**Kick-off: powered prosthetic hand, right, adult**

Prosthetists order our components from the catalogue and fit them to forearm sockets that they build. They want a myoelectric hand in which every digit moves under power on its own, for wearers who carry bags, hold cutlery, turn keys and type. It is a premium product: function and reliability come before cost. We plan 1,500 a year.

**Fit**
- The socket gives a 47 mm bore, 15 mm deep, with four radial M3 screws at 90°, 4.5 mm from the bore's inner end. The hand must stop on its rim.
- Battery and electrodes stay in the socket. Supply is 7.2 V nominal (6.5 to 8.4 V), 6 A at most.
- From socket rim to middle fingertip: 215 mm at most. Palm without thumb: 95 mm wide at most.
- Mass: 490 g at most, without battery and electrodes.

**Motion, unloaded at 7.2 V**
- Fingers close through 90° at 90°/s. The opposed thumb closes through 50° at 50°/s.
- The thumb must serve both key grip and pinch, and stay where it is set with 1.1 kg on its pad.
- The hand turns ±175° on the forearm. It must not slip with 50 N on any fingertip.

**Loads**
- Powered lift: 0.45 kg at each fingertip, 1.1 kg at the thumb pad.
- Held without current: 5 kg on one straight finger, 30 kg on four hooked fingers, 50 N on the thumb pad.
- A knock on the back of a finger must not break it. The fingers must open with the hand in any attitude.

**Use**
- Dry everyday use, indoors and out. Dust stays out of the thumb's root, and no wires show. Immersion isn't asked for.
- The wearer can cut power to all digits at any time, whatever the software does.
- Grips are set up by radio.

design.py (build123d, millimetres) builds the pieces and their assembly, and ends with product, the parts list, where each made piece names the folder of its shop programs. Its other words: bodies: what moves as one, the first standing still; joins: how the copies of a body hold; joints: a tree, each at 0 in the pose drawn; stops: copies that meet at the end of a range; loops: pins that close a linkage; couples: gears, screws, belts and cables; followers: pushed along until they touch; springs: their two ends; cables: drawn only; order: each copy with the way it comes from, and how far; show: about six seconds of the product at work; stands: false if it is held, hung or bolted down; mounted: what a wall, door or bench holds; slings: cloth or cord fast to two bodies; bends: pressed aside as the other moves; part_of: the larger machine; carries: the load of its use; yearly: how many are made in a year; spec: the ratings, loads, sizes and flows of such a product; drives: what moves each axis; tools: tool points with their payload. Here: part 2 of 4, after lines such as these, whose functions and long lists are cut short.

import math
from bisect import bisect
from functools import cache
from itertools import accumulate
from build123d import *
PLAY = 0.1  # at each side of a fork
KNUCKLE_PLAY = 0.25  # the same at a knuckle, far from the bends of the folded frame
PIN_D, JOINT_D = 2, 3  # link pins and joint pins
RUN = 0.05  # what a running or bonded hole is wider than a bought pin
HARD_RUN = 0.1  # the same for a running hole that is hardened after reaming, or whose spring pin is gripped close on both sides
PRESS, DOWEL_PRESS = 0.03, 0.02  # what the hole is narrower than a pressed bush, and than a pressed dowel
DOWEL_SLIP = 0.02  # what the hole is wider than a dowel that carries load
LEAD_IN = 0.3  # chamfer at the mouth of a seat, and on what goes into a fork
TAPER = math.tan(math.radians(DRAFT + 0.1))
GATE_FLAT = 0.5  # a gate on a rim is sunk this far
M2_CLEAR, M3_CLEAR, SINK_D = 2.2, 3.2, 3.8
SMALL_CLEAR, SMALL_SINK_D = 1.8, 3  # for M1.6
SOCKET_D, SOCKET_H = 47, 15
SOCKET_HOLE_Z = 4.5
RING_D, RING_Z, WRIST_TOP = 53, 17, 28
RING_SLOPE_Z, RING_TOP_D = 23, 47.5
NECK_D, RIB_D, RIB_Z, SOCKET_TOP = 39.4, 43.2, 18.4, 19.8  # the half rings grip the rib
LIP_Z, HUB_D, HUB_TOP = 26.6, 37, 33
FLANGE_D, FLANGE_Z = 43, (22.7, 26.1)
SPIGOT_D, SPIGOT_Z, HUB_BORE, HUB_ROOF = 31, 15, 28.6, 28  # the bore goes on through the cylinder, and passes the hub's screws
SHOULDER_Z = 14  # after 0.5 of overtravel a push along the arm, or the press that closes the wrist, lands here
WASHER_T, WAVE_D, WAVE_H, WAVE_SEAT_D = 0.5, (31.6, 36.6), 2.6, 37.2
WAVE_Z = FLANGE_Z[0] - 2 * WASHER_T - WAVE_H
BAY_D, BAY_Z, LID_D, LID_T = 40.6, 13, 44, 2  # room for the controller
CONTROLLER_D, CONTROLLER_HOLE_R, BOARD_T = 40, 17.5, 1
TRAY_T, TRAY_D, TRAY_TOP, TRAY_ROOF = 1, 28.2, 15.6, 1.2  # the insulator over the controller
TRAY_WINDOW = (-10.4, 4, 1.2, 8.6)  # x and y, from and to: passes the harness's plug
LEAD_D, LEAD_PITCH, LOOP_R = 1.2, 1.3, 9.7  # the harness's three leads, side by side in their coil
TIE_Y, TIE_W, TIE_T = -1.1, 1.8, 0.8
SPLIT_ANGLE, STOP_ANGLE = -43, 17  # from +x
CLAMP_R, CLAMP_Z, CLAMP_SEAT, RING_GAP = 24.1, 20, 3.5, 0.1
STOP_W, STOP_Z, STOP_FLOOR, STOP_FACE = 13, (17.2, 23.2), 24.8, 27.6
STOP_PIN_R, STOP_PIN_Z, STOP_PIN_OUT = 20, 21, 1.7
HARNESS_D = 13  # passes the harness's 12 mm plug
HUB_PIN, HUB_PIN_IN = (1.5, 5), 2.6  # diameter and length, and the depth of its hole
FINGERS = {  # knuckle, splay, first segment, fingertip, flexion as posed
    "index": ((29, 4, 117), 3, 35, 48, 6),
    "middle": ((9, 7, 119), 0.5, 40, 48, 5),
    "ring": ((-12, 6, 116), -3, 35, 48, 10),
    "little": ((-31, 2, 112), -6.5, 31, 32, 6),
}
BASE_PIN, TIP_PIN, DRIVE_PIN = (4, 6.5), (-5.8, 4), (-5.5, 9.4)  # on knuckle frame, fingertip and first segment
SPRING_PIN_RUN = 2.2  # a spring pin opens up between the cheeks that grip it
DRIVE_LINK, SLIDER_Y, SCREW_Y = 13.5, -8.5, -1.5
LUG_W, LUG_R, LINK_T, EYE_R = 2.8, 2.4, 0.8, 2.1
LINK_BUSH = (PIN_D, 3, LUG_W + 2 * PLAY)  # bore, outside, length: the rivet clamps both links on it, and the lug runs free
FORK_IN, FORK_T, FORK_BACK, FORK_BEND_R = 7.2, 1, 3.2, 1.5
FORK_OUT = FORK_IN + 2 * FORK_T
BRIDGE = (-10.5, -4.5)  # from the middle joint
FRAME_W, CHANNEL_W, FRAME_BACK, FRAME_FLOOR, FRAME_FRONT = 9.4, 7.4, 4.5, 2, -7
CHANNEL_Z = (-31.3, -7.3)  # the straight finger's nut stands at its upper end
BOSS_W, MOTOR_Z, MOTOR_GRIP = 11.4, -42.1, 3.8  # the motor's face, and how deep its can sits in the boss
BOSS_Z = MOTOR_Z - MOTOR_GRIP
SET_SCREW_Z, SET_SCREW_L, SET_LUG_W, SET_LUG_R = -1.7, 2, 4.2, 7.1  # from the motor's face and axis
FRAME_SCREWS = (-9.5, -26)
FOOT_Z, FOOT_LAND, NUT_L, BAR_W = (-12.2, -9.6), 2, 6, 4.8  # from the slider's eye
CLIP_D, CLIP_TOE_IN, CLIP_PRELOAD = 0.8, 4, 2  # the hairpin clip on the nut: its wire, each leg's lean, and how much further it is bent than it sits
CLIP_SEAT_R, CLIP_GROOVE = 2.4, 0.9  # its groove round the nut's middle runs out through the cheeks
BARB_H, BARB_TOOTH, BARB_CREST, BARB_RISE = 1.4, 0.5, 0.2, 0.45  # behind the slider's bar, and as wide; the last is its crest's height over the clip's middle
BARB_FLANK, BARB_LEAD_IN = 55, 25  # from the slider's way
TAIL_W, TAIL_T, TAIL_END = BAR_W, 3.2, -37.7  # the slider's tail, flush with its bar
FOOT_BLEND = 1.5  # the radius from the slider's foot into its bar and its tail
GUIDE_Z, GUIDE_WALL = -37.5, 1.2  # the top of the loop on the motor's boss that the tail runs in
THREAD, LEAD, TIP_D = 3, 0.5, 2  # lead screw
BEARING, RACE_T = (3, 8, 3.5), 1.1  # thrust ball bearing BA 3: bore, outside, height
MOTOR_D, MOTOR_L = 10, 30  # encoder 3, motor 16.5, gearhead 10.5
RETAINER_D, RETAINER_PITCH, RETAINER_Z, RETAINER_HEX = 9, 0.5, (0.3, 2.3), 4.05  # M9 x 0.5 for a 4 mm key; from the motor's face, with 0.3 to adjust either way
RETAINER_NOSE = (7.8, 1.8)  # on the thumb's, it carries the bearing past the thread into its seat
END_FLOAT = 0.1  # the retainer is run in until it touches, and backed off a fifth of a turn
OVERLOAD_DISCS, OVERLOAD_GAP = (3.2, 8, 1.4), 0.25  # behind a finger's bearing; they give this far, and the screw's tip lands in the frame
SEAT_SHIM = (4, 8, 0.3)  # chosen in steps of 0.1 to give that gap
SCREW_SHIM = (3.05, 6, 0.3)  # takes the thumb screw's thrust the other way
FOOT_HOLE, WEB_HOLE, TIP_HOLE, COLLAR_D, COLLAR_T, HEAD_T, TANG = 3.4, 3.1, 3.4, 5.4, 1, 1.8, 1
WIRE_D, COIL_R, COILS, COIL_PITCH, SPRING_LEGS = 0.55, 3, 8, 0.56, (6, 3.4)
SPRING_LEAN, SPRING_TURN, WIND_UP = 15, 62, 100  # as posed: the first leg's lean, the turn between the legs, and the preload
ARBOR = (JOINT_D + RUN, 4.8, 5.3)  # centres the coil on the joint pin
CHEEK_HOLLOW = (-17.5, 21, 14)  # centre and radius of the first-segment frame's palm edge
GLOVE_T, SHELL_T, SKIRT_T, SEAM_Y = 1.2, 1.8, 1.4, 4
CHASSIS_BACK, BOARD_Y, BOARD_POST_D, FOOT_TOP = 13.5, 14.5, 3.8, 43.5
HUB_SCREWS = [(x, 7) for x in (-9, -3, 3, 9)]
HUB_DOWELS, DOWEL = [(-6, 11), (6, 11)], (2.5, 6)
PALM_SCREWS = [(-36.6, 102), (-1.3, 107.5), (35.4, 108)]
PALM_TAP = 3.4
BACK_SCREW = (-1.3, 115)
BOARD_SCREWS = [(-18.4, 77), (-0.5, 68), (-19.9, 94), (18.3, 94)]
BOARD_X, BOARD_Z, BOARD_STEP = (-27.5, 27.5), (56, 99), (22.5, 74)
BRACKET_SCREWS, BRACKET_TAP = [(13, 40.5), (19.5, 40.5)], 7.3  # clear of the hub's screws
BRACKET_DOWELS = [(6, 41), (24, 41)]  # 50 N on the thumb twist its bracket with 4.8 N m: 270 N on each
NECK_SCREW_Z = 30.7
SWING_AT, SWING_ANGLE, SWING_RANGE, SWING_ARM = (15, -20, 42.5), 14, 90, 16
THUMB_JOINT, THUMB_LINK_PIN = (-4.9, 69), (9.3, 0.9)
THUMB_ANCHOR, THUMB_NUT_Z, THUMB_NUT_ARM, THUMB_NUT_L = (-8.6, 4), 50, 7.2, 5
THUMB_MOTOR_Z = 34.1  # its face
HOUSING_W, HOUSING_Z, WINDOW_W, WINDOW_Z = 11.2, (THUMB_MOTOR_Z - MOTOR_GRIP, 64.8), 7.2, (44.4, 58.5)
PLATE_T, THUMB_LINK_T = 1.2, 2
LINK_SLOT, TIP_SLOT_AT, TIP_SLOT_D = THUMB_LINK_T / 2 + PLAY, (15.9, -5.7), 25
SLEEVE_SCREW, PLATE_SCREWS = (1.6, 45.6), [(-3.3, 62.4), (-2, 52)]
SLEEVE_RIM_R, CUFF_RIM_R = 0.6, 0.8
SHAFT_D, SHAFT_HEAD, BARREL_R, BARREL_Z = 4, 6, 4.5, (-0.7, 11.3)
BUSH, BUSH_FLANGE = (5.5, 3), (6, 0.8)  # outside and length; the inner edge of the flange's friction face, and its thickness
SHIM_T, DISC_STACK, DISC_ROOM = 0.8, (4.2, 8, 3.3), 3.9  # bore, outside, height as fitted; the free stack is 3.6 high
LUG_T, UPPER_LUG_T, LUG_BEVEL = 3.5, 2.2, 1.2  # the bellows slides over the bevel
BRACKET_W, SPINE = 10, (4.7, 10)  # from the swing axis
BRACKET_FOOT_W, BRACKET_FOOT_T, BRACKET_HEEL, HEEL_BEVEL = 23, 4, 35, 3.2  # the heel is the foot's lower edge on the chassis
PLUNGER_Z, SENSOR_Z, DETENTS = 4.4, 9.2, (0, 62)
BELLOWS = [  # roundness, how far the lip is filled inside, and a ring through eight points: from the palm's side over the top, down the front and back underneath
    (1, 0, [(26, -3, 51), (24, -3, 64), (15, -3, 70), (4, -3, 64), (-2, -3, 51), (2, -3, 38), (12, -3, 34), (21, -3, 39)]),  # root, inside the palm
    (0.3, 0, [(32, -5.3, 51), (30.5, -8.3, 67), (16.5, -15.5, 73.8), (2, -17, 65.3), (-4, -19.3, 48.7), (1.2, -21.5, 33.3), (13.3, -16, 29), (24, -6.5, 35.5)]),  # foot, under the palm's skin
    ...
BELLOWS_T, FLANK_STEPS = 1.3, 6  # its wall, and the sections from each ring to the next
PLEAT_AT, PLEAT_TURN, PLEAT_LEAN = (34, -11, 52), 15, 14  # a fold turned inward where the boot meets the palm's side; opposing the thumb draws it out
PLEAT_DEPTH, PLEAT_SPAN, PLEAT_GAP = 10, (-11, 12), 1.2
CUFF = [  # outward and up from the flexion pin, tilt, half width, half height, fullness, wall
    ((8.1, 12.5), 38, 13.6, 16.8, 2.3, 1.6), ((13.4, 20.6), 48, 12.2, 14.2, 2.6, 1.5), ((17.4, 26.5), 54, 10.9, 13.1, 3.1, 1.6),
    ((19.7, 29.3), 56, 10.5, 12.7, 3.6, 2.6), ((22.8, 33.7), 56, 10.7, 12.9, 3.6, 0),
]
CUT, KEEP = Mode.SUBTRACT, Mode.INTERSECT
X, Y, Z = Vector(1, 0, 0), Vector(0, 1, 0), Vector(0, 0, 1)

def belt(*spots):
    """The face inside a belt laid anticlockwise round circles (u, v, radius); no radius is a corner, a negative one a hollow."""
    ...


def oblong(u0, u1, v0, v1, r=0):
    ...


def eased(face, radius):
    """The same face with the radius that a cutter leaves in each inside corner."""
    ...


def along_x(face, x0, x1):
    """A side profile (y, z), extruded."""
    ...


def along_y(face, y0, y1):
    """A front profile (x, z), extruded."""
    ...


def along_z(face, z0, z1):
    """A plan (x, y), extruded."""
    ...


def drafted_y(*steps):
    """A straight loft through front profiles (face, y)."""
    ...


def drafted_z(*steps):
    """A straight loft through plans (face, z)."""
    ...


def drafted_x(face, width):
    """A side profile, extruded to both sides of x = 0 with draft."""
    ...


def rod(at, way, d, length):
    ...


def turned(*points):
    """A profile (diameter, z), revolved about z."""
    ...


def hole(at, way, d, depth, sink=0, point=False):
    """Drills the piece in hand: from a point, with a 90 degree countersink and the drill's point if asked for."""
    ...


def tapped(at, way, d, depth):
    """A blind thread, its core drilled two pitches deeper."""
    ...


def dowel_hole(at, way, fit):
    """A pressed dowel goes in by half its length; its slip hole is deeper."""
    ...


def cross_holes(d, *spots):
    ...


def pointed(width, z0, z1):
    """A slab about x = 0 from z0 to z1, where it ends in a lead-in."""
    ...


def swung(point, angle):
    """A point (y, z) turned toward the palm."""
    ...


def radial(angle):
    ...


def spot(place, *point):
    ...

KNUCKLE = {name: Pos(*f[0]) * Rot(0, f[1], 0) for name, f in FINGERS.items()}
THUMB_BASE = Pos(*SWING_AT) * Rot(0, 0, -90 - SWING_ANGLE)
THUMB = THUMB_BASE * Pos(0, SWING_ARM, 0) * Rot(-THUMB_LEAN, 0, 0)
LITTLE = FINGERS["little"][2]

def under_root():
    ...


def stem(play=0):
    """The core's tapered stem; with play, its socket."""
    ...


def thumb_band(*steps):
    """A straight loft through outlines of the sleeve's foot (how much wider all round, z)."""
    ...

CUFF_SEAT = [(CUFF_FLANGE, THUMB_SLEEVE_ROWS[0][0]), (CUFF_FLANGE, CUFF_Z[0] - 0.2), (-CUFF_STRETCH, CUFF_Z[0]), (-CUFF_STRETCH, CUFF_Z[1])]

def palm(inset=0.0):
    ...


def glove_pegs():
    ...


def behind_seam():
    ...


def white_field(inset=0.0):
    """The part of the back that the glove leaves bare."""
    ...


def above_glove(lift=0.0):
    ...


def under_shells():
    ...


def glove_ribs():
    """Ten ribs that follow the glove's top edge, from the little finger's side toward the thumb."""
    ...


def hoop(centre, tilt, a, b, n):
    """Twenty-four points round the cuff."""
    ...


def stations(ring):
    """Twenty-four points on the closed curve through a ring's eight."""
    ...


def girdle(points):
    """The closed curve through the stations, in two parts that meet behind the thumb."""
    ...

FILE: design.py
def boot(inside=False):
    """The bellows and the cuff round the thumb, or the room in them: one skin that rolls over each lip and through each valley."""
    cuff = [hoop(spot(THUMB_BASE, 0, SWING_ARM + y, z), tilt, a - wall * inside, b - wall * inside, n) for (y, z), tilt, a, b, n, wall in CUFF if wall or not inside]
    rings = [*(stations(ring) for *_, ring in BELLOWS), *cuff]
    roundness = [*(row[0] for row in BELLOWS), *[0.5] * (len(cuff) - 1), 1]

    def onward(k):
        return [b - a for a, b in zip(rings[max(k - 1, 0)], rings[min(k + 1, len(rings) - 1)])]

    if inside:
        walls = [*([p + way.cross(ring[(i + 1) % 24] - ring[i - 1]).normalized() * BELLOWS_T for i, (p, way) in enumerate(zip(ring, onward(k)))] for k, ring in enumerate(rings[:len(BELLOWS)])), *cuff]
        walls[:2], roundness[:2] = rings[:1], roundness[:1]
        filled = [[p + ((a + b) / 2 - p) * fill for a, p, b in zip(*walls[k:k + 3])] for k, (_, fill, _) in enumerate(BELLOWS[2:])]
        rings = [walls[0], *filled, *cuff]
    skin = [[a * (1 + 2 * t) * (1 - t) ** 2 + p * roundness[k] * t * (1 - t) ** 2 + b * t * t * (3 - 2 * t) + q * roundness[k + 1] * t * t * (t - 1) for a, p, b, q in zip(rings[k], onward(k), rings[k + 1], onward(k + 1))]
            for k in range(len(rings) - 1) for t in (step / FLANK_STEPS for step in range(FLANK_STEPS))]
    solid = Solid.make_loft([girdle(points) for points in (*skin, rings[-1])])
    return solid if inside else solid.fillet(CUFF_RIM_R, solid.faces().filter_by(GeomType.PLANE).sort_by(Axis.Z)[-1].edges())


def pleat(wall=0.0):
    """The slit of the inward fold; with a wall, the fold itself."""
    (low, high), half = PLEAT_SPAN, PLEAT_GAP / 2 + wall
    slab = along_y(oblong(-PLEAT_DEPTH - wall, 15, low - wall, high + wall, 5 + wall), -half, half)
    return Pos(*PLEAT_AT) * Rot(0, 0, PLEAT_TURN) * Rot(PLEAT_LEAN, 0, 0) * slab.fillet(half - 0.1, slab.edges().filter_by(Plane.XZ))


@cache
def glove_form():
    with BuildPart() as form:
        add(palm())
        add(glove_ribs())
        add(boot())
        add(pleat(), mode=CUT)
    return form.part


@cache
def glove_room():
    with BuildPart() as room:
        add(palm(GLOVE_T))
        add(boot(inside=True))
        add(THUMB * thumb_band(*CUFF_SEAT))
        add([above_glove(), under_shells()])
        add(white_field() & behind_seam())
        add([pleat(GLOVE_T), *glove_pegs()], mode=CUT)
    return room.part


def make_glove():
    with BuildPart() as glove:
        add(glove_form())
        add(glove_room(), mode=CUT)
    return glove.part


# ---------------------------------------------------------------- finger drive and linkage


def channel():
    """The knuckle frame's open side, in which nut and slider run. A bevel at its lower end clears the blend under the slider's foot."""
    (z0, z1), half, more, tail = CHANNEL_Z, CHANNEL_W / 2, 14 * TAPER, SLIDER_FRONT + TAIL_T
    across = along_z(belt((-half - more, FRAME_FLOOR - 14), (half + more, FRAME_FLOOR - 14), (half, FRAME_FLOOR), (-half, FRAME_FLOOR)), z0 - 3, z1 + 3)
    bevel = [(-13, z0 - FOOT_BLEND - more), (tail, z0 - FOOT_BLEND), (tail + FOOT_BLEND, z0 - more)]
    return across & along_x(belt(*bevel, (3, z0), (3, z1), (-13, z1 + more)), -6, 6)


def floor_window():
    return drafted_y((oblong(-2, 2, -23, -12.5, 1), FRAME_FLOOR), (oblong(-1.95, 1.95, -22.95, -12.55, 1), FRAME_BACK + 0.5))


# A drive's stack, from the motor's face. Finger: retainer, head, bearing, disc springs, shim. Thumb: retainer, bearing, collar, shim.
SCREW_FOOT, THUMB_BEARING_Z = RETAINER_Z[1] + END_FLOAT, RETAINER_Z[1] + RETAINER_NOSE[1]
OVERLOAD_Z = SCREW_FOOT + HEAD_T + BEARING[2]
SEAT = OVERLOAD_Z + OVERLOAD_DISCS[2] + SEAT_SHIM[2]
THUMB_SEAT = THUMB_BEARING_Z + BEARING[2] + COLLAR_T + END_FLOAT + SCREW_SHIM[2]
RETAINER_TAP, RETAINER_CORE = (RETAINER_Z[1] + pitches * RETAINER_PITCH for pitches in (1.6, 3.2))


def drive_bore(at, floor):
    """From its mouth up: the motor's seat with its shoulder at the given point, the retainer's thread, a lead-in, the bearing's seat, and the screw's journal in the web."""
    core, seat = RETAINER_D - RETAINER_PITCH, BEARING[1] + RUN
    hole(Vector(at) - Z * MOTOR_GRIP, Z, MOTOR_D + RUN, MOTOR_GRIP, MOTOR_D + 2 * LEAD_IN)
    hole(at, Z, RETAINER_D, RETAINER_TAP)
    add(Pos(*at) * turned((0, 0), (core, 0), (core, RETAINER_CORE), (seat, RETAINER_CORE + 0.3 * (core - seat)), (seat, floor), (0, floor)), mode=CUT)
    hole(at, Z, WEB_HOLE, floor + 2)


def retainer_profile(thumb=False):
    (z0, z1), (nose, _), root = RETAINER_Z, RETAINER_NOSE, RETAINER_D - 2 * LEAD_IN
    threaded = [(root, z0), (RETAINER_D, z0 + LEAD_IN), (RETAINER_D, z1 - LEAD_IN), (root, z1)]
    return threaded + [(nose, z1), (nose, THUMB_BEARING_Z - LEAD_IN), (nose - 2 * LEAD_IN, THUMB_BEARING_Z)] * thumb


def make_retainer(thumb=False):
    """It shuts the screw in and sets its end float before the motor is fitted; the motor's shaft passes through its hexagon."""
    profile = retainer_profile(thumb)
    with BuildPart() as retainer:
        add(turned((0, profile[0][1]), *profile, (0, profile[-1][1])))
        with BuildSketch():
            RegularPolygon(RETAINER_HEX / 2, 6, major_radius=False)
        extrude(amount=THUMB_BEARING_Z, mode=CUT)
    return retainer.part


def make_thumb_retainer():
    return make_retainer(thumb=True)


def motor_core():
    """What the mould leaves hollow of the drive bore."""
    mouth = [(MOTOR_D + 2 * LEAD_IN, -MOTOR_GRIP - 1), (MOTOR_D + 2 * LEAD_IN, -MOTOR_GRIP), (MOTOR_D - 0.2, LEAD_IN + 0.1 - MOTOR_GRIP)]
    return Pos(0, SCREW_Y, MOTOR_Z) * turned((0, -MOTOR_GRIP - 1), *mouth, (MOTOR_D - 0.3, 0), (7.9, 0), (7.7, SEAT), (2.7, SEAT), (2.6, SEAT + 2), (0, SEAT + 2))


SLIDER_FRONT = SLIDER_Y - EYE_R


def guide_hole():
    def plan(more):
        return oblong(-TAIL_W / 2 - PLAY - more, TAIL_W / 2 + PLAY + more, SLIDER_FRONT - RUN - more, SLIDER_FRONT + TAIL_T + RUN + PLAY + more)
    return drafted_z((plan((GUIDE_Z - BOSS_Z + 1) * TAPER), BOSS_Z - 1), (plan(0), GUIDE_Z))


def make_knuckle_frame(machined=True):
    low, high = CHANNEL_Z
    with BuildPart() as frame:
        add(drafted_x(belt((-3.2, -8), (FRAME_BACK - 0.3, -8), (FRAME_BACK - 0.3, -3), (0, 0, 3.2)), FORK_IN - 2 * KNUCKLE_PLAY))
        add(pointed(FORK_IN - 2 * KNUCKLE_PLAY, -9, 3.2), mode=KEEP)
        add(drafted_x(belt((FRAME_FRONT, low - 0.8), (-5, low - 3), (FRAME_BACK, low - 3), (FRAME_BACK, -4.6), (0, -4.6), (-4.8, high + 0.9), (-4.8, -10.2), (FRAME_FRONT, -10.6)), FRAME_W))
        add(along_x(belt((-1, 1), (3, -2), (*BASE_PIN, LUG_R)), -LUG_W / 2, LUG_W / 2))
        add(rod((0, SCREW_Y, BOSS_Z), Z, BOSS_W, low - BOSS_Z - 0.2))
        add(along_x(oblong(SLIDER_FRONT - PLAY - GUIDE_WALL, SCREW_Y, BOSS_Z, GUIDE_Z), -TAIL_W / 2 - GUIDE_WALL, TAIL_W / 2 + GUIDE_WALL))
        add(along_x(oblong(SCREW_Y, SCREW_Y + SET_LUG_R, BOSS_Z, BOSS_Z + SET_LUG_W), -SET_LUG_W / 2, SET_LUG_W / 2))
        add([channel(), guide_hole()], mode=CUT)
        cross_holes(JOINT_D - 0.4, (0, 0))
        add([motor_core(), floor_window()], mode=CUT)
        if machined:
            drive_bore((0, SCREW_Y, MOTOR_Z), SEAT)
            hole((0, SCREW_Y, MOTOR_Z + SET_SCREW_Z), Y, 2, SET_LUG_R)
            hole((0, SCREW_Y, high), Z, TIP_D, TIP_HOLE, point=True)
            cross_holes(JOINT_D, (0, 0))
            cross_holes(LINK_BUSH[1] + HARD_RUN, BASE_PIN)
            for z in FRAME_SCREWS:
                hole((0, FRAME_BACK, z), -Y, 2, 3)
    return frame.part


SCREW_END = CHANNEL_Z[1] - MOTOR_Z - 0.6
THUMB_SCREW_END = WINDOW_Z[1] - THUMB_MOTOR_Z - 0.5
SCREW_POINT = CHANNEL_Z[1] - MOTOR_Z + TIP_HOLE + 0.3 * TIP_D - OVERLOAD_GAP  # the apex of a finger screw's cone, which matches the floor of its hole
JOURNAL_D = BEARING[0] - 0.03
SLOT_DEPTH = 1.4
THREAD_START, THUMB_THREAD_START = CHANNEL_Z[0] - MOTOR_Z, WINDOW_Z[0] - THUMB_MOTOR_Z

def screw_profile(thumb=False):
    """Diameter and z. A finger pulls on the head under its bearing, and past 300 N on the cone at its tip; the thumb pushes on a collar above its bearing."""
    (start, end), journal = (THUMB_THREAD_START, THUMB_SCREW_END) if thumb else (THREAD_START, SCREW_END), TIP_D - 0.08
    if thumb:
        z = THUMB_BEARING_Z + BEARING[2]
        foot = [(JOURNAL_D - 0.6, SCREW_FOOT), (JOURNAL_D, SCREW_FOOT + 0.3), (JOURNAL_D, z), (COLLAR_D, z), (COLLAR_D, z + COLLAR_T), (JOURNAL_D, z + COLLAR_T)]
    else:
        foot = [(COLLAR_D, SCREW_FOOT), (COLLAR_D, SCREW_FOOT + HEAD_T), (JOURNAL_D, SCREW_FOOT + HEAD_T)]
    apex = end + SCREW_POINT - SCREW_END
    tip = [(journal, end), (journal, apex - 1.3), *((d, apex - 0.3 * d) for d in (1.7, 0.7)), (0, apex - 0.3 * 0.7)]
    return [(0, SCREW_FOOT), *foot, (JOURNAL_D, start), (THREAD, start), (THREAD, end - 0.3), (THREAD - 0.6, end), *tip]


def make_lead_screw(thumb=False):
    with BuildPart() as screw:
        add(turned(*screw_profile(thumb)))
        with Locations((0, 0, SCREW_FOOT)):
            Box(2 * COLLAR_D, TANG, 2 * SLOT_DEPTH, mode=CUT)
    return screw.part


CLIP_TIP_Y, CLIP_Z = SLIDER_Y + EYE_R + 3 * PLAY, FOOT_Z[1] + NUT_L / 2
NUT_FLOOR = CLIP_TIP_Y + BARB_H
CLIP_R, CLIP_BEND = CLIP_SEAT_R + CLIP_D / 2, 180 + 2 * CLIP_TOE_IN
CLIP_ROOT, CLIP_WAY = radial(-CLIP_TOE_IN) * CLIP_R, radial(90 - CLIP_TOE_IN)  # where the first leg meets the bend, from the screw's axis, and its way there
CLIP_LEG = (SCREW_Y + CLIP_ROOT.Y - CLIP_TIP_Y) / CLIP_WAY.Y
CLIP_START = CLIP_ROOT - CLIP_WAY * CLIP_LEG


def nut_plan():
    half, groove, back, cheek = CHANNEL_W / 2 - PLAY, BAR_W / 2 + PLAY, FRAME_FLOOR - 3 * PLAY, SLIDER_Y + PIN_D / 2 + 0.2
    return belt((-half, cheek), (-groove, cheek), (-groove, NUT_FLOOR), (groove, NUT_FLOOR), (groove, cheek), (half, cheek), (half, back), (-half, back))


def clip_seat():
    """What the clip's groove leaves of the nut. It narrows toward the slider, so the clip snaps on and stays."""
    x, y, _ = radial(-CLIP_TOE_IN) * CLIP_SEAT_R - CLIP_WAY * CLIP_LEG
    return Pos(0, SCREW_Y) * belt((0, 0, CLIP_SEAT_R), (-x, y), (x, y))


def make_drive_nut():
    with BuildPart() as nut:
        extrude(nut_plan(), NUT_L, Z)
        with BuildSketch(Plane.XY.offset(NUT_L / 2)):
            add(nut_plan())
            add(clip_seat(), mode=CUT)
        extrude(amount=CLIP_GROOVE / 2, both=True, mode=CUT)
        hole((0, SCREW_Y, 0), Z, THREAD, NUT_L)
    return nut.part


def make_nut_clip():
    """Its legs reach under the slider's barb, and push the finger open."""
    with BuildPart() as clip:
        with BuildLine() as wire:
            Line(CLIP_START, CLIP_ROOT)
            bend = CenterArc((0, 0), CLIP_R, -CLIP_TOE_IN, CLIP_BEND)
            Line(bend @ 1, bend @ 1 + (bend % 1) * CLIP_LEG)
        with BuildSketch(Plane(CLIP_START, z_dir=CLIP_WAY)):
            Circle(CLIP_D / 2)
        sweep(path=wire.line)
    return clip.part


def barb():
    """A front profile with a tooth at each side: a steep flank that the clip pushes on, a crest, and a shallow lead-in."""
    crest, root, z = BAR_W / 2, BAR_W / 2 - BARB_TOOTH, CLIP_Z + BARB_RISE
    flank, lead_in = (BARB_TOOTH / math.tan(math.radians(angle)) for angle in (BARB_FLANK, BARB_LEAD_IN))
    side = [(root, z - flank), (crest, z), (crest, z + BARB_CREST), (root, z + BARB_CREST + lead_in)]
    return belt(*side, *((-x, z) for x, z in side[::-1]))


def make_slider(machined=True):
    """The nut closes the finger by a land of the foot, on the screw's axis, and opens it by its clip under the barb.
    A blow pulls the greased barb through the clip and folds the finger without harm to the screw; the next grip snaps it back in.
    The foot's heel slides on the frame's floor and the tail in the frame's loop, 25 mm apart when the finger is straight and 10 when it is folded."""
    (z0, z1), reach, heel, land = FOOT_Z, SCREW_Y - SLIDER_Y, FRAME_FLOOR - RUN - SLIDER_Y, FOOT_LAND / 2
    foot = belt((EYE_R - 0.5, z0), (heel - 0.4, z0 + 0.4, 0.4), (heel - 0.4, z1 - 0.6, 0.4), (reach + land, z1), (reach - land, z1), (EYE_R - 0.5, z1 - 0.2))
    with BuildPart() as slider:
        add(along_x(belt((-EYE_R, -4), (EYE_R, -4), (0, 0, EYE_R)), -1, 1))
        add(pointed(2, -5, EYE_R), mode=KEEP)
        with BuildSketch(Plane.YZ) as side:
            add([oblong(-EYE_R, EYE_R, z0, -2.5), oblong(-EYE_R, TAIL_T - EYE_R, TAIL_END, z1, 0.4), foot])
            fillet([side.vertices().sort_by_distance(corner)[0] for corner in ((EYE_R, z1), (TAIL_T - EYE_R, z0))], FOOT_BLEND)
        extrude(amount=BAR_W / 2, both=True)
        add(pointed(TAIL_W, 2 * EYE_R, TAIL_END), mode=KEEP)
        add(along_y(barb(), EYE_R, EYE_R + BARB_H))
        add(along_x(foot, PLAY - CHANNEL_W / 2, CHANNEL_W / 2 - PLAY))
        if machined:
            cross_holes(SPRING_PIN_RUN, (0, 0))
            hole((0, reach, z0), Z, FOOT_HOLE, z1 - z0)
    return slider.part


def make_drive_link(machined=True):
    with BuildPart() as link:
        add(along_x(belt((0, 0, EYE_R), (0, DRIVE_LINK, EYE_R)), -BAR_W / 2, BAR_W / 2))
        add(rod((PLAY - FORK_IN / 2, 0, DRIVE_LINK), X, 3.6, FORK_IN - 2 * PLAY))
        add(along_y(oblong(-1 - PLAY, 1 + PLAY, -3, 2.5, 0.3), -3, 3), mode=CUT)
        if machined:
            cross_holes(PIN_D, (0, 0))
            cross_holes(SPRING_PIN_RUN, (0, DRIVE_LINK))
    return link.part


BEND_Y = FORK_BACK - FORK_T - FORK_BEND_R


def cheek(length):
    """One side of the first-segment frame, up to where the bend of its bridge begins."""
    z0, z1 = (length + z for z in BRIDGE)
    return belt((0, 0, 3), (BEND_Y, 12), (BEND_Y, z0), (BEND_Y, z1), (BEND_Y, z1 + 1.2), (0, length, 2.8), (*CHEEK_HOLLOW[:2], -CHEEK_HOLLOW[2]), (*DRIVE_PIN, 2.2))


def make_fork(length):
    half = FORK_OUT / 2
    with BuildPart() as fork:
        for x in (-half, half - FORK_T):
            add(along_x(cheek(length), x, x + FORK_T))
        with BuildSketch(Plane.XY.offset(length + BRIDGE[0])):
            RectangleRounded(FORK_OUT, 2 * FORK_BACK, FORK_BEND_R + FORK_T)
            RectangleRounded(FORK_IN, 2 * (FORK_BACK - FORK_T), FORK_BEND_R, mode=CUT)
            add(oblong(-half - 1, half + 1, BEND_Y, FORK_BACK + 1), mode=KEEP)
        extrude(amount=BRIDGE[1] - BRIDGE[0])
        cross_holes(JOINT_D, (0, 0), (0, length))
        cross_holes(PIN_D, DRIVE_PIN)
    return fork.part


def make_finger_frame():
    return make_fork(FINGERS["index"][2])


def make_middle_frame():
    return make_fork(FINGERS["middle"][2])


def make_little_frame():
    return make_fork(LITTLE)


def dog_bone(length, waist, far_eye=EYE_R):
    """A flat link's outline: two eyes, blended into a narrower bar."""
    blend = 4
    y = waist / 2 + blend
    near, far = (math.sqrt((eye + blend) ** 2 - y**2) + 0.4 for eye in (EYE_R, far_eye))
    return belt((0, 0, EYE_R), (y, near, -blend), (y, length - far, -blend), (0, length, far_eye), (-y, length - far, -blend), (-y, near, -blend))


def make_link(length, waist, thickness, bore):
    with BuildPart() as link:
        add(along_x(dog_bone(length, waist), -thickness / 2, thickness / 2))
        cross_holes(bore, (0, 0), (0, length))
    return link.part


def coupling(finger):
    return coupling_length(FINGERS[finger][2]), 1.8, LINK_T, PIN_D


def make_finger_link():
    return make_link(*coupling("index"))


def make_middle_link():
    return make_link(*coupling("middle"))


def make_little_link():
    return make_link(*coupling("little"))


EAR_X = (ARBOR[2] / 2 + PLAY, FORK_IN / 2 - PLAY)


def make_tip_core(machined=True):
    """Two ears for the joint pin, a lug for the links, a roof for the spring's leg and a stem for the fingertip."""
    leg = [swung((COIL_R + WIRE_D / 2, t), SPRING_TURN - SPRING_LEAN - 6.5) for t in (SPRING_LEGS[1] + 0.2, 1)]
    with BuildPart() as core:
        add(along_x(belt((-2.7, leg[0][1]), *leg, (2.7, leg[1][1]), (2.7, 8), (-2.7, 8)), -EAR_X[0], EAR_X[0]))
        add(along_x(belt((*TIP_PIN, LUG_R), (-1.6, 2.4), (-1.6, 10), (-4.4, 10)), -LUG_W / 2, LUG_W / 2))
        cross_holes(2 * COIL_R + WIRE_D + 0.5, (0, 0))
        for side in (1, -1):
            add(along_x(belt((0, 0, 2.7), (2.7, 8), (-2.7, 8)), side * EAR_X[0], side * EAR_X[1]))
        add(under_root() & pointed(2 * EAR_X[1], 12, -2.7), mode=KEEP)
        add(stem().cut(under_root()))
        if machined:
            cross_holes(JOINT_D, (0, 0))
            cross_holes(LINK_BUSH[1] + HARD_RUN, TIP_PIN)
    return core.part


SPRING_W = COIL_PITCH * (COILS + SPRING_TURN / 360)


def make_return_spring():
    start = Vector(-SPRING_W / 2, COIL_R, 0)
    coil = Plane((-SPRING_W / 2, 0, 0), x_dir=Y, z_dir=X) * Edge.make_helix(COIL_PITCH, SPRING_W, COIL_R)
    with BuildPart() as spring:
        with BuildLine() as wire:
            Line(start - (coil % 0) * SPRING_LEGS[0], start)
            add(coil)
            Line(coil @ 1, coil @ 1 + (coil % 1) * SPRING_LEGS[1])
        with BuildSketch(Plane(start - (coil % 0) * SPRING_LEGS[0], z_dir=coil % 0)):
            Circle(WIRE_D / 2)
        sweep(path=wire.line)
    return spring.part


def make_spring_arbor():
    return make_ring(*ARBOR)


PIN_HEAD, PIN_TAP, PIN_SLOT = (4.2, 1.7), 5, (0.6, 0.8)


def pin_profile(grip):
    (d, h), shank = PIN_HEAD, JOINT_D - 0.06
    return [(0, -h), (d, -h), (d, 0), (shank, 0), (shank, grip - 0.3), (shank - 0.3, grip), (0, grip)]


def make_joint_pin(grip=FORK_OUT):
    with BuildPart() as pin:
        add(turned(*pin_profile(grip)))
        tapped((0, 0, grip), -Z, 2, PIN_TAP)
        with Locations((0, 0, -PIN_HEAD[1])):
            Box(2 * PIN_HEAD[0], PIN_SLOT[0], 2 * PIN_SLOT[1], mode=CUT)
    return pin.part


# ---------------------------------------------------------------- thumb mechanism


FRICTION_FACES = (BARREL_Z[0] - BUSH_FLANGE[1], BARREL_Z[1] + BUSH_FLANGE[1])
DISCS_Z = FRICTION_FACES[1] + SHIM_T
BRACKET_END, BRACKET_GAP = SEAM_Y - SWING_AT[1], (FRICTION_FACES[0] - SHIM_T, DISCS_Z + DISC_ROOM)
BRACKET_Z = (BRACKET_GAP[0] - LUG_T, BRACKET_GAP[1] + UPPER_LUG_T)


def bracket_side():
    (low, high), nose, heel, arm = BRACKET_Z, -BRACKET_W / 2, BRACKET_HEEL - SWING_AT[2], FOOT_TOP - SWING_AT[2]
    return eased(belt((nose, low), (SPINE[1], low), (BRACKET_END - BRACKET_FOOT_T, heel), (BRACKET_END, heel), (BRACKET_END, arm), (SPINE[1], arm), (SPINE[1] - 2, high - 2, 2), (nose, high)), 3.3)


def bracket_plan():
    side = [(BRACKET_W / 2 + 5.3, SPINE[1], -5.3), (BRACKET_FOOT_W / 2, BRACKET_END - BRACKET_FOOT_T, 0), (BRACKET_FOOT_W / 2, BRACKET_END, 0)]
    return belt(*side, *((-x, y, r) for x, y, r in side[::-1]), (0, 0, BRACKET_W / 2))


def bracket_front():
    """Its lower corners clear the shells' neck."""
    half, heel, top = BRACKET_FOOT_W / 2, BRACKET_HEEL - SWING_AT[2], BRACKET_Z[1] + 1
    side = [(half - HEEL_BEVEL, heel), (half, heel + HEEL_BEVEL), (half, top)]
    return belt(*side, *((-x, z) for x, z in side[::-1]))


def on_bracket(x, z):
    """A point of the chassis' face, on the bracket's foot."""
    return Vector(x, SEAM_Y, z) - Vector(SWING_AT)


def make_thumb_bracket():
    """A C round the swing axis, with an arm that flares into a foot, screwed and dowelled to the chassis."""
    with BuildPart() as bracket:
        add(along_z(bracket_plan(), BRACKET_HEEL - SWING_AT[2], BRACKET_Z[1]))
        chamfer(bracket.edges().group_by(Axis.Z)[-1], LUG_BEVEL)
        add(along_x(bracket_side(), -15, 15), mode=KEEP)
        add(along_y(bracket_front(), -10, 30), mode=KEEP)
        add(along_x(oblong(-10, SPINE[0], *BRACKET_GAP), -10, 10), mode=CUT)
        hole((0, 0, BRACKET_Z[1]), -Z, SHAFT_HEAD, UPPER_LUG_T, SHAFT_HEAD + 2 * LEAD_IN)
        hole((0, 0, BRACKET_Z[0]), Z, SHAFT_D, LUG_T)
        hole((0, SPINE[0], PLUNGER_Z), Y, 4, 9)
        hole((0, SPINE[0], SENSOR_Z), Y, 3.1, 9)
        for at in BRACKET_SCREWS:
            tapped(on_bracket(*at), -Y, 3, BRACKET_TAP)
        for at in BRACKET_DOWELS:
            dowel_hole(on_bracket(*at), -Y, -DOWEL_PRESS)
            hole(on_bracket(*at), -Y, DOWEL[0] - 0.2, DOWEL[1] / 2 + 0.6)
    return bracket.part


SHAFT_SHOULDER, SHAFT_THREAD_L, SHAFT_SLOT = DISCS_Z + DISC_STACK[2], LUG_T + SHIM_T, (1.2, 1.4)


def shaft_profile():
    (low, high), head = BRACKET_Z, SHAFT_HEAD - 0.04
    return [(SHAFT_D - 1, low), (SHAFT_D, low + 0.5), (SHAFT_D, SHAFT_SHOULDER), (head - 2 * LEAD_IN, SHAFT_SHOULDER), (head, SHAFT_SHOULDER + LEAD_IN), (head, high)]


def shaft_slot():
    return belt((-SHAFT_HEAD / 2 - 1, 0, SHAFT_SLOT[0] / 2), (SHAFT_HEAD / 2 + 1, 0, SHAFT_SLOT[0] / 2))


def make_swing_shaft():
    """Its head is guided in the upper lug; screwed into the lower lug, it draws the disc springs down and so sets the friction."""
    low, high = BRACKET_Z
    with BuildPart() as shaft:
        add(turned((0, low), *shaft_profile(), (0, high)))
        add(along_z(shaft_slot(), high - SHAFT_SLOT[1], high), mode=CUT)
    return shaft.part


def shim_outline():
    """Its straight edge lies against the bracket's spine, so it can't turn."""
    half, edge = BRACKET_W / 2, SPINE[0]
    return Face(belt((half, edge), (-half, edge), (0, 0, half)).outer_wire(), [Wire.make_circle(SHAFT_D / 2 + PLAY)])


def make_swing_shim():
    with BuildPart() as shim:
        extrude(shim_outline(), SHIM_T, Z)
    return shim.part


BUSH_BORE = SHAFT_D + 0.04
BUSH_OUTSIDE = [(BUSH[0] - LEAD_IN, BUSH[1]), (BUSH[0], BUSH[1] - 0.4), (BUSH[0], 0), (2 * BARREL_R, 0), (2 * BARREL_R, -BUSH_FLANGE[1])]
BUSH_RELIEF = 0.15


def make_swing_bush():
    """Its flange stops it in the barrel, and is the swing's friction face."""
    with BuildPart() as bush:
        add(turned(*BUSH_OUTSIDE, (BUSH_BORE, -BUSH_FLANGE[1]), (BUSH_BORE, BUSH[1])))
        hole((0, 0, -BUSH_FLANGE[1]), Z, BUSH_FLANGE[0], BUSH_RELIEF)
    return bush.part


def facing_spine(swing):
    """The way, on the thumb base, that points at the bracket's spine at that swing."""
    return 180 + SWING_ANGLE + swing


DIMPLE, MAGNET = (2, 0.6), (2, 1.5)  # the magnet stops on the upper bush
ANCHOR = (SWING_ARM + THUMB_ANCHOR[0], THUMB_ANCHOR[1])
ANCHOR_SLOT_TOP = 8.4


def base_plan():
    """Two lobes on the barrel meet the bracket's spine at the ends of the swing."""
    half, aside = HOUSING_W / 2 - PLAY, math.degrees(math.acos((SPINE[0] - 1) / 5.4))
    first, last = (radial(a) * 5.4 for a in (facing_spine(0) - aside, facing_spine(SWING_RANGE) + aside))
    return belt((last.X, last.Y, 1), (half + 20, 5, -20), (half, 20), (-half, 20), (-half, 5), (first.X, first.Y, 1), (0, 0, BARREL_R))


def base_side():
    low, high = BARREL_Z
    return belt((-6, low), (10.5, low - 2.3, -2.3), (SWING_ARM, 0, 3.8), (12.4, 6, -2.3), (*ANCHOR, 2.7), (BARREL_R + 2.3, 9.1, -2.3), (BARREL_R, high), (-6, high))


def anchor_slot():
    return belt((0, ANCHOR[0] - EYE_R, LINK_SLOT), (0, ANCHOR[0] + 2.6, LINK_SLOT))


def make_thumb_base():
    low, high = BARREL_Z
    with BuildPart() as base:
        add(along_z(base_plan(), -5, high))
        add(along_x(base_side(), -10, 10), mode=KEEP)
        add(along_z(anchor_slot(), -5, ANCHOR_SLOT_TOP), mode=CUT)
        for z, inward in ((low, Z), (high, -Z)):
            hole((0, 0, z), inward, BUSH[0] - PRESS, high - low, BUSH[0] + 2 * LEAD_IN)
        cross_holes(JOINT_D, (SWING_ARM, 0))
        cross_holes(PIN_D, ANCHOR)
        for swing in DETENTS:
            out = radial(facing_spine(swing))
            hole(out * BARREL_R + Z * PLUNGER_Z, -out, *DIMPLE, point=True)
        out = radial(facing_spine(DETENTS[1]))
        hole(out * BARREL_R + Z * SENSOR_Z, -out, MAGNET[0] + RUN, BARREL_R)
    return base.part


def housing_side():
    """The lug on its back takes the motor's set screw."""
    (z0, z1), half, lug = HOUSING_Z, HOUSING_W / 2, HOUSING_Z[0] + SET_LUG_W
    return belt((-half, z0), (SET_LUG_R, z0), (SET_LUG_R, lug), (half + 4.3, lug + 4.3, -4.3), (half, WINDOW_Z[1]), (2, z1), (-half, z1))


def housing_window():
    return oblong(-WINDOW_W / 2, WINDOW_W / 2, *WINDOW_Z, 1.6)


LINK_WAY = (belt((0, WINDOW_Z[1] - 3, 1.6), (0, HOUSING_Z[1] + 1, 1.6)), 2.6)  # a groove for the tip link, and its floor


def make_thumb_housing():
    with BuildPart() as housing:
        add(along_x(housing_side(), -HOUSING_W / 2, HOUSING_W / 2))
        add(along_y(housing_window(), -10, 10), mode=CUT)
        add(along_y(*LINK_WAY, 10), mode=CUT)
        drive_bore((0, 0, THUMB_MOTOR_Z), THUMB_SEAT)
        hole((0, 0, THUMB_MOTOR_Z + SET_SCREW_Z), Y, 2, SET_LUG_R)
        hole((0, 0, HOUSING_Z[1]), -Z, TIP_D, 7)
        cross_holes(2, SLEEVE_SCREW)
        cross_holes(1.6, *PLATE_SCREWS)
    return housing.part


def make_thumb_lead_screw():
    return make_lead_screw(thumb=True)


CROSSHEAD_W, CROSSHEAD_NECK, CROSSHEAD_WINGS = 7, 5, 10.4
CROSSHEAD_REACH, CROSSHEAD_TAIL, FORK_FLOOR, SHOE = THUMB_NUT_ARM + 1.9, 14.5, 4.4, HOUSING_W / 2 + RUN


def crosshead_plan():
    half, wing, reach = CROSSHEAD_W / 2, CROSSHEAD_WINGS / 2, CROSSHEAD_REACH
    side = [(half, -reach), (half, -SHOE + 1), (wing, SHOE - 1), (wing, reach - 0.55), (half, reach)]
    return belt(*side, *((-x, y) for x, y in side[::-1]))


def crosshead_neck():
    """What is milled from each side, between the two shoes."""
    return oblong(-SHOE, SHOE, -CROSSHEAD_TAIL - 4, THUMB_NUT_L / 2 + 4, 3.2)


def make_thumb_crosshead():
    """The thumb's nut. The base link pulls four times as hard as the tip link pushes; the tail slides on the housing's front and two wings on its back, so the thread takes thrust only.
    The wings go through the window lengthwise, and a quarter turn seats them."""
    half = THUMB_NUT_L / 2
    with BuildPart() as nut:
        add(along_z(crosshead_plan(), -CROSSHEAD_TAIL, half))
        add(along_x(oblong(-SHOE, 12, -20, -half), -10, 10), mode=CUT)
        for side in (1, -1):
            add(along_x(crosshead_neck(), side * CROSSHEAD_NECK / 2, side * 10), mode=CUT)
            add(along_y(oblong(-LINK_SLOT, LINK_SLOT, -20, 10), side * FORK_FLOOR, side * 12), mode=CUT)
        cross_holes(PIN_D, (THUMB_NUT_ARM, 0), (-THUMB_NUT_ARM, 0))
        hole((0, 0, -5), Z, THREAD, 10)
    return nut.part


def thumb_cheek():
    return belt((0, 0, 4.2), (4.2, 51), (-0.7, 61), (*THUMB_JOINT, 3.3), (-7, 62), (-5.2, 54))


def make_plate(side):
    with BuildPart() as plate:
        add(along_x(thumb_cheek(), side * HOUSING_W / 2, side * (HOUSING_W / 2 + PLATE_T)))
        cross_holes(JOINT_D, (0, 0), THUMB_JOINT)
        cross_holes(M2_CLEAR, SLEEVE_SCREW)
        for y, z in PLATE_SCREWS:
            hole((side * (HOUSING_W / 2 + PLATE_T), y, z), X * -side, SMALL_CLEAR, 2, SMALL_SINK_D)
    return plate.part


def make_front_thumb_plate():
    return make_plate(1)


def make_rear_thumb_plate():
    return make_plate(-1)


def base_link():
    return math.dist(*BASE_LINK_ENDS), 2.5, THUMB_LINK_T, PIN_D + HARD_RUN


def make_base_link():
    return make_link(*base_link())


def tip_link_outline():
    return dog_bone(math.dist(*TIP_LINK_ENDS), 2.4, 2.7)


def make_tip_link():
    with BuildPart() as link:
        add(along_x(tip_link_outline(), -THUMB_LINK_T / 2, THUMB_LINK_T / 2))
        cross_holes(PIN_D + HARD_RUN, (0, 0))
        cross_holes(JOINT_D, (0, math.dist(*TIP_LINK_ENDS)))
    return link.part


THUMB_W = HOUSING_W + 2 * PLATE_T


def make_thumb_pin():
    return make_joint_pin(THUMB_W)


# ---------------------------------------------------------------- chassis and boards


def in_line(finger, face):
    """A front profile drawn from a knuckle, splayed with its finger."""
    (x, _, z), splay, *_ = FINGERS[finger]
    return Pos(x, z) * Rot(0, 0, -splay) * face


CHASSIS_STEPS = [(oblong(-42, -24, 66, 125, 6.3), 9.5), (oblong(24, 42, 66, 125, 6.3), 11.5)]  # the back follows the shell
# The front is relieved on the ribs, which stay 8 deep and 9.5 at their roots, and on the beam. 30 kg on hooked fingers bend the ribs with 12.5 N m: 80 MPa, and 130 in the worst corner.
CHASSIS_RELIEFS = [(oblong(-27, 32, 50, 82, 4.3), 5.5), (oblong(-23, 42, 90, 104, 4.3), 8.5)]
BACK_SCREW_AT = (BACK_SCREW[0], SEAM_Y, BACK_SCREW[1])


def chassis_outline():
    wing, motor_end = SWING_AT[0] + BRACKET_FOOT_W / 2, MOTOR_Z - MOTOR_L + 1.5
    with BuildSketch() as outline:
        add(belt((-12, HUB_TOP), (15, HUB_TOP), (wing, 39.3), (wing, 80), (33, 82), (37, 104), (37, 110.8), (26, 116.6), (-8, 117.8), (-25, 112), (-38.6, 106), (-38.6, 98), (-33.6, 78), (-22, 76), (-17.5, 38)))
        for finger in FINGERS:
            add(in_line(finger, oblong(-8.1, 8.1, -4.4, 15, 2.3)), mode=CUT)
            add(in_line(finger, belt((-3.4, motor_end, 2.3), (3.4, motor_end, 2.3), (3.9, -32.9, 2.3), (-3.9, -32.9, 2.3))), mode=CUT)
        add(in_line("middle", oblong(-5.5, 5.5, -75.4, -60, 2.3)), mode=CUT)
    return eased(outline.sketch.faces()[0], 2.3)


def frame_seat(finger):
    half = FRAME_W / 2 + PLAY / 2
    return in_line(finger, oblong(-half, half, -39, 1, 3.2)), FINGERS[finger][0][1] + FRAME_BACK


def make_chassis():
    """A beam with a seat for each knuckle frame, three ribs between the motors, and a foot on the wrist hub."""
    with BuildPart() as chassis:
        add(along_y(chassis_outline(), SEAM_Y, CHASSIS_BACK))
        for x, z in BOARD_SCREWS:
            add(rod((x, CHASSIS_BACK, z), Y, BOARD_POST_D, BOARD_Y - CHASSIS_BACK))
            tapped((x, BOARD_Y, z), -Y, 2, 3.7)
        for face, y in CHASSIS_STEPS:
            add(along_y(face, y, 20), mode=CUT)
        for face, y in CHASSIS_RELIEFS:
            add(along_y(face, 0, y), mode=CUT)
        for finger, place in KNUCKLE.items():
            seat, floor = frame_seat(finger)
            add(along_y(seat, 0, floor), mode=CUT)
            for z in FRAME_SCREWS:
                at = spot(place, 0, 0, z)
                hole((at.X, FRAME_SCREW_Y[finger], at.Z), -Y, M2_CLEAR, 6, SINK_D)
        hole(BACK_SCREW_AT, Y, M2_CLEAR, 12, SINK_D)
        for x, z in PALM_SCREWS:
            tapped((x, SEAM_Y, z), Y, 1.6, PALM_TAP)
        for x, z in BRACKET_SCREWS:
            hole((x, SEAM_Y, z), Y, M3_CLEAR, 12)
        for x, z in BRACKET_DOWELS:
            hole((x, SEAM_Y, z), Y, DOWEL[0] + DOWEL_SLIP, 12, DOWEL[0] + 2 * LEAD_IN)
        for x, y in HUB_SCREWS:
            tapped((x, y, HUB_TOP), Z, 3, 5.8)
        for x, y in HUB_DOWELS:
            dowel_hole((x, y, HUB_TOP), Z, RUN)
    return chassis.part


FRAME_SCREW_Y = {"index": 11.5, "middle": CHASSIS_BACK, "ring": CHASSIS_BACK, "little": 9.5}
VOLTS, MOST_AMPS, PEAK_AMPS = 7.2, 6, 1.15  # the last for one motor: the processor reads its shunt, and chops its bridge there
MOTOR_BOARD = Plane((0, BOARD_Y, 0), x_dir=-X, z_dir=Y).location
MOTOR_BOARD_EDGE = [(-BOARD_X[1], BOARD_Z[0]), (-BOARD_X[0], BOARD_Z[0]), (-BOARD_X[0], BOARD_Z[1]), (-BOARD_STEP[0], BOARD_Z[1]), (-BOARD_STEP[0], BOARD_STEP[1]), (-BOARD_X[1], BOARD_STEP[1])]
SOCKETS = {"index": 22, "middle": 12.1, "wrist": 0, "ring": -12.1, "little": -22}  # x on the motor board's lower edge
SIDE_SOCKETS = {"thumb": 79, "sensor": 87}  # z on its thumb side
CONTROLLER_Z = BAY_Z - TRAY_T
CONTROLLER = Pos(0, 0, CONTROLLER_Z) * Rot(180, 0, 0)
CONTROLLER_SCREWS = [radial(a) * CONTROLLER_HOLE_R for a in (30, 150, 270)]
BATTERY_SOCKET, ELECTRODE_SOCKET, HARNESS_SOCKET = (11, -2), (-12, -4), (0, -6)


def make_motor_board():
    with BuildPart() as board:
        with BuildSketch() as outline:
            Polygon(*MOTOR_BOARD_EDGE, align=None)
            fillet(outline.vertices(), 1)
            with Locations([(-x, z) for x, z in BOARD_SCREWS]):
                Circle(M2_CLEAR / 2, mode=CUT)
        extrude(amount=BOARD_T)
    return board.part


def make_controller_board():
    with BuildPart() as board:
        with BuildSketch():
            Circle(CONTROLLER_D / 2)
            with Locations([(p.X, -p.Y) for p in CONTROLLER_SCREWS]):
                Circle(M2_CLEAR / 2, mode=CUT)
        extrude(amount=BOARD_T)
    return board.part


# ---------------------------------------------------------------- wrist

SOCKET_OUTSIDE = [(SOCKET_D - 1, 0), (SOCKET_D, 0.5), (SOCKET_D, SOCKET_H), (RING_D - 0.6, SOCKET_H), (RING_D, SOCKET_H + 0.3), (RING_D, RING_Z - 0.3), (RING_D - 0.6, RING_Z),
                  (NECK_D, RING_Z), (NECK_D, RIB_Z), (RIB_D - 2 * LEAD_IN, RIB_Z), (RIB_D, RIB_Z + LEAD_IN), (RIB_D, SOCKET_TOP - 0.1), (RIB_D - 0.2, SOCKET_TOP)]

SOCKET_INSIDE = [(WAVE_SEAT_D, SOCKET_TOP), (WAVE_SEAT_D, WAVE_Z), (SPIGOT_D + 0.6, WAVE_Z), (SPIGOT_D, WAVE_Z - 0.3), (SPIGOT_D, SHOULDER_Z), (HUB_BORE, SHOULDER_Z), (HUB_BORE, BAY_Z),
                 (BAY_D, BAY_Z), (BAY_D, LID_T), (LID_D, LID_T), (LID_D, 0)]


def make_socket_cylinder():
    with BuildPart() as socket:
        add(turned(*SOCKET_OUTSIDE, *SOCKET_INSIDE))
        for angle in range(45, 360, 90):
            hole(radial(angle) * SOCKET_D / 2 + Z * SOCKET_HOLE_Z, -radial(angle), 3, 4)
        for at in CONTROLLER_SCREWS:
            tapped(at + Z * BAY_Z, Z, 2, 3.7)
    return socket.part


def lid_outline():
    with BuildSketch() as lid:
        Circle((LID_D - 0.3) / 2)
        for at, size in ((BATTERY_SOCKET, (7, 12)), (ELECTRODE_SOCKET, (6, 10))):
            with Locations(at):
                RectangleRounded(*size, 1, mode=CUT)
    return lid.sketch


def make_socket_lid():
    with BuildPart() as lid:
        extrude(lid_outline(), LID_T)
        for at in CONTROLLER_SCREWS:
            hole(at, Z, M2_CLEAR, LID_T, SINK_D)
    return lid.part


HUB_OUTSIDE = [(SPIGOT_D - 0.7, SPIGOT_Z), (SPIGOT_D - PLAY, SPIGOT_Z + 0.3), (SPIGOT_D - PLAY, FLANGE_Z[0]), (FLANGE_D, FLANGE_Z[0]), (FLANGE_D, FLANGE_Z[1] - LEAD_IN),
               (FLANGE_D - 2 * LEAD_IN, FLANGE_Z[1]), (HUB_D, FLANGE_Z[1]), (HUB_D, HUB_TOP - 0.3), (HUB_D - 0.6, HUB_TOP)]
HARNESS_AT = (0, -4.5)


def make_wrist_hub():
    with BuildPart() as hub:
        add(turned(*HUB_OUTSIDE, (0, HUB_TOP), (0, HUB_ROOF), (HUB_BORE, HUB_ROOF), (HUB_BORE, SPIGOT_Z)))
        for z, inward in ((HUB_TOP, -Z), (HUB_ROOF, Z)):
            hole((*HARNESS_AT, z), inward, HARNESS_D, 5, HARNESS_D + 1)
        for x, y in HUB_SCREWS:
            hole((x, y, HUB_TOP), -Z, M3_CLEAR, 10)
        for side in (1, -1):
            tapped((0, side * HUB_D / 2, NECK_SCREW_Z), Y * -side, 2, 5.4)
        for x, y in HUB_DOWELS:
            dowel_hole((x, y, HUB_TOP), -Z, -DOWEL_PRESS)
        hole(radial(STOP_ANGLE + 180) * STOP_PIN_R + Z * FLANGE_Z[0], Z, HUB_PIN[0] + RUN, HUB_PIN_IN, point=True)
    return hub.part


RING_OUTSIDE = [(RING_D - 0.6, RING_Z + PLAY), (RING_D, RING_Z + PLAY + 0.3), (RING_D, RING_SLOPE_Z), (RING_TOP_D, WRIST_TOP)]
LIP_D = (NECK_D + 0.4, HUB_D + 2 * PLAY)  # lower and upper; both have a lead-in
RING_INSIDE = [(LIP_D[1], WRIST_TOP), (LIP_D[1], LIP_Z + LEAD_IN), (LIP_D[1] + 2 * LEAD_IN, LIP_Z), (RIB_D, LIP_Z),
               (RIB_D, RIB_Z), (LIP_D[0] + 2 * LEAD_IN, RIB_Z), (LIP_D[0], RIB_Z - LEAD_IN), (LIP_D[0], RING_Z + PLAY)]


def half_ring(side):
    with BuildPart() as ring:
        add(turned(*RING_OUTSIDE, *RING_INSIDE))
        split(bisect_by=Plane((0, side * RING_GAP, 0), z_dir=Y * side))
    return ring.part


def make_back_half_ring():
    with BuildPart() as ring:
        add(half_ring(1))
        for x in (CLAMP_R, -CLAMP_R):
            hole((x, CLAMP_SEAT, CLAMP_Z), Y, 4.2, 20)
            hole((x, 0, CLAMP_Z), Y, M2_CLEAR, CLAMP_SEAT)
        out = radial(STOP_ANGLE - SPLIT_ANGLE)
        add(Rot(0, 0, STOP_ANGLE - SPLIT_ANGLE) * along_x(oblong(-STOP_W / 2 - PLAY, STOP_W / 2 + PLAY, 10, STOP_Z[1] + PLAY, 1.1), STOP_FLOOR, 30), mode=CUT)
        hole(out * 20 + Z * STOP_PIN_Z, out, PIN_D + RUN, 10)
    return ring.part


def make_front_half_ring():
    with BuildPart() as ring:
        add(half_ring(-1))
        for x in (CLAMP_R, -CLAMP_R):
            tapped((x, 0, CLAMP_Z), -Y, 2, 5.2)
    return ring.part


def stop_block_outline():
    return oblong(-STOP_W / 2, STOP_W / 2, *STOP_Z, 1.1)


def make_stop_block():
    """It carries the stop pin, which passes through the ring into the way of the hub's pin."""
    with BuildPart() as block:
        add(along_x(stop_block_outline(), STOP_FLOOR, 30))
        add(rod((0, 0, 0), Z, 2 * STOP_FACE, 30), mode=KEEP)
        hole((STOP_FLOOR, 0, STOP_PIN_Z), X, PIN_D + RUN, STOP_PIN_OUT)
    return block.part


FRICTION_WASHER, SPRING_WASHER, SHOULDER_WASHER = (HUB_D + 0.6, FLANGE_D - 2 * LEAD_IN), (SPIGOT_D + 0.6, WAVE_D[1]), (HUB_BORE, SPIGOT_D - 0.3)


def make_friction_washer():
    return make_ring(*FRICTION_WASHER, WASHER_T)


def make_thrust_washer():
    return make_ring(*SPRING_WASHER, WASHER_T)


def make_shoulder_washer():
    return make_ring(*SHOULDER_WASHER, WASHER_T)


def make_wrist_shim():
    """It spreads the wave spring's crests over the acetal. Its thickness is chosen to give the spring its height, and a thicker one takes up wear."""
    return make_ring(*SPRING_WASHER, WASHER_T)


TIE_SPAN = 2 * LEAD_PITCH + LEAD_D


def tray_room():
    """Its mouth is bevelled to clear the solder of the battery's socket."""
    bore = TRAY_D - 2 * TRAY_T
    return turned((0, CONTROLLER_Z), (bore + 1, CONTROLLER_Z), (bore, CONTROLLER_Z + 0.5), (bore - 0.2, TRAY_TOP - TRAY_ROOF), (0, TRAY_TOP - TRAY_ROOF))


def make_harness_tray():
    """Its brim lies between the controller and the cylinder's shoulder. Its roof covers the solder tails, and carries the harness's coil, whose end is tied to it."""
    with BuildPart() as tray:
        add(turned((0, CONTROLLER_Z), (CONTROLLER_D, CONTROLLER_Z), (CONTROLLER_D, BAY_Z), (TRAY_D + 0.1, BAY_Z), (TRAY_D, TRAY_TOP - LEAD_IN), (TRAY_D - 2 * LEAD_IN, TRAY_TOP), (0, TRAY_TOP)))
        add([tray_room(), along_z(oblong(CONTROLLER_D / 2 - GATE_FLAT, 30, -10, 10), CONTROLLER_Z, BAY_Z)], mode=CUT)
        with BuildSketch(Plane.XY.offset(TRAY_TOP)):
            add(oblong(*TRAY_WINDOW, 2))
            with Locations([(-LOOP_R + side * (TIE_SPAN / 2 + TIE_T / 2 + PLAY), TIE_Y) for side in (1, -1)]):
                Rectangle(TIE_T + 2 * PLAY, TIE_W + 4 * PLAY)
        extrude(amount=-TRAY_ROOF, mode=CUT)
        for at in CONTROLLER_SCREWS:
            hole(at + Z * BAY_Z, -Z, M2_CLEAR, TRAY_T)
    return tray.part


# ---------------------------------------------------------------- bought parts


def make_gearmotor():
    """Encoder, coreless motor and planetary gearhead; z = 0 is its face. It is turned in its seat until its lead lies right, and a set screw holds it by the gearhead's front plate."""
    with BuildPart() as motor:
        add(turned((0, -MOTOR_L), (MOTOR_D - 1, -MOTOR_L), (MOTOR_D, 0.5 - MOTOR_L), (MOTOR_D, 0), (3.05, 0), (3.05, -4), (0, -4)))
    return motor.part


def make_motor_shaft():
    """Its tang is bevelled at the end, to find the screw's slot."""
    half, root, end = TANG / 2 - 0.02, SCREW_FOOT - 0.4, SCREW_FOOT + SLOT_DEPTH - 0.3
    with BuildPart() as shaft:
        add(rod((0, 0, -4), Z, 3, root + 4))
        add(along_x(belt((-half, root), (half, root), (half, end - 0.2), (half - 0.2, end), (0.2 - half, end), (-half, end - 0.2)), -1.4, 1.4))
    return shaft.part


def make_grommet():
    """z = 0 is the underside of the wall that it sits in."""
    wall, lip, bore = HUB_TOP - HUB_ROOF, HARNESS_D + 2, 2.8
    with BuildPart() as grommet:
        add(turned((bore, -1), (lip - 1, -1), (lip, 0), (HARNESS_D, 0), (HARNESS_D, wall), (lip, wall), (lip - 1, wall + 1), (bore, wall + 1)))
    return grommet.part


def make_cable_tie():
    """Round the three leads and the tray's roof, with its head underneath; z = 0 is the roof's top."""
    half = TIE_SPAN / 2
    with BuildPart() as tie:
        add(along_y(oblong(-half - TIE_T, half + TIE_T, -TRAY_ROOF - TIE_T, LEAD_D + TIE_T, TIE_T), -TIE_W / 2, TIE_W / 2))
        add(along_y(oblong(-1.6, 1.6, -TRAY_ROOF - 2.2, -TRAY_ROOF, 0.3), -1.6, 1.6))
        add(along_y(oblong(-half, half, -TRAY_ROOF, LEAD_D), -2, 2), mode=CUT)
    return tie.part


def make_ring(bore, outside, length):
    with BuildPart() as ring:
        with BuildSketch():
            Circle(outside / 2)
            Circle(bore / 2, mode=CUT)
        extrude(amount=length)
    return ring.part
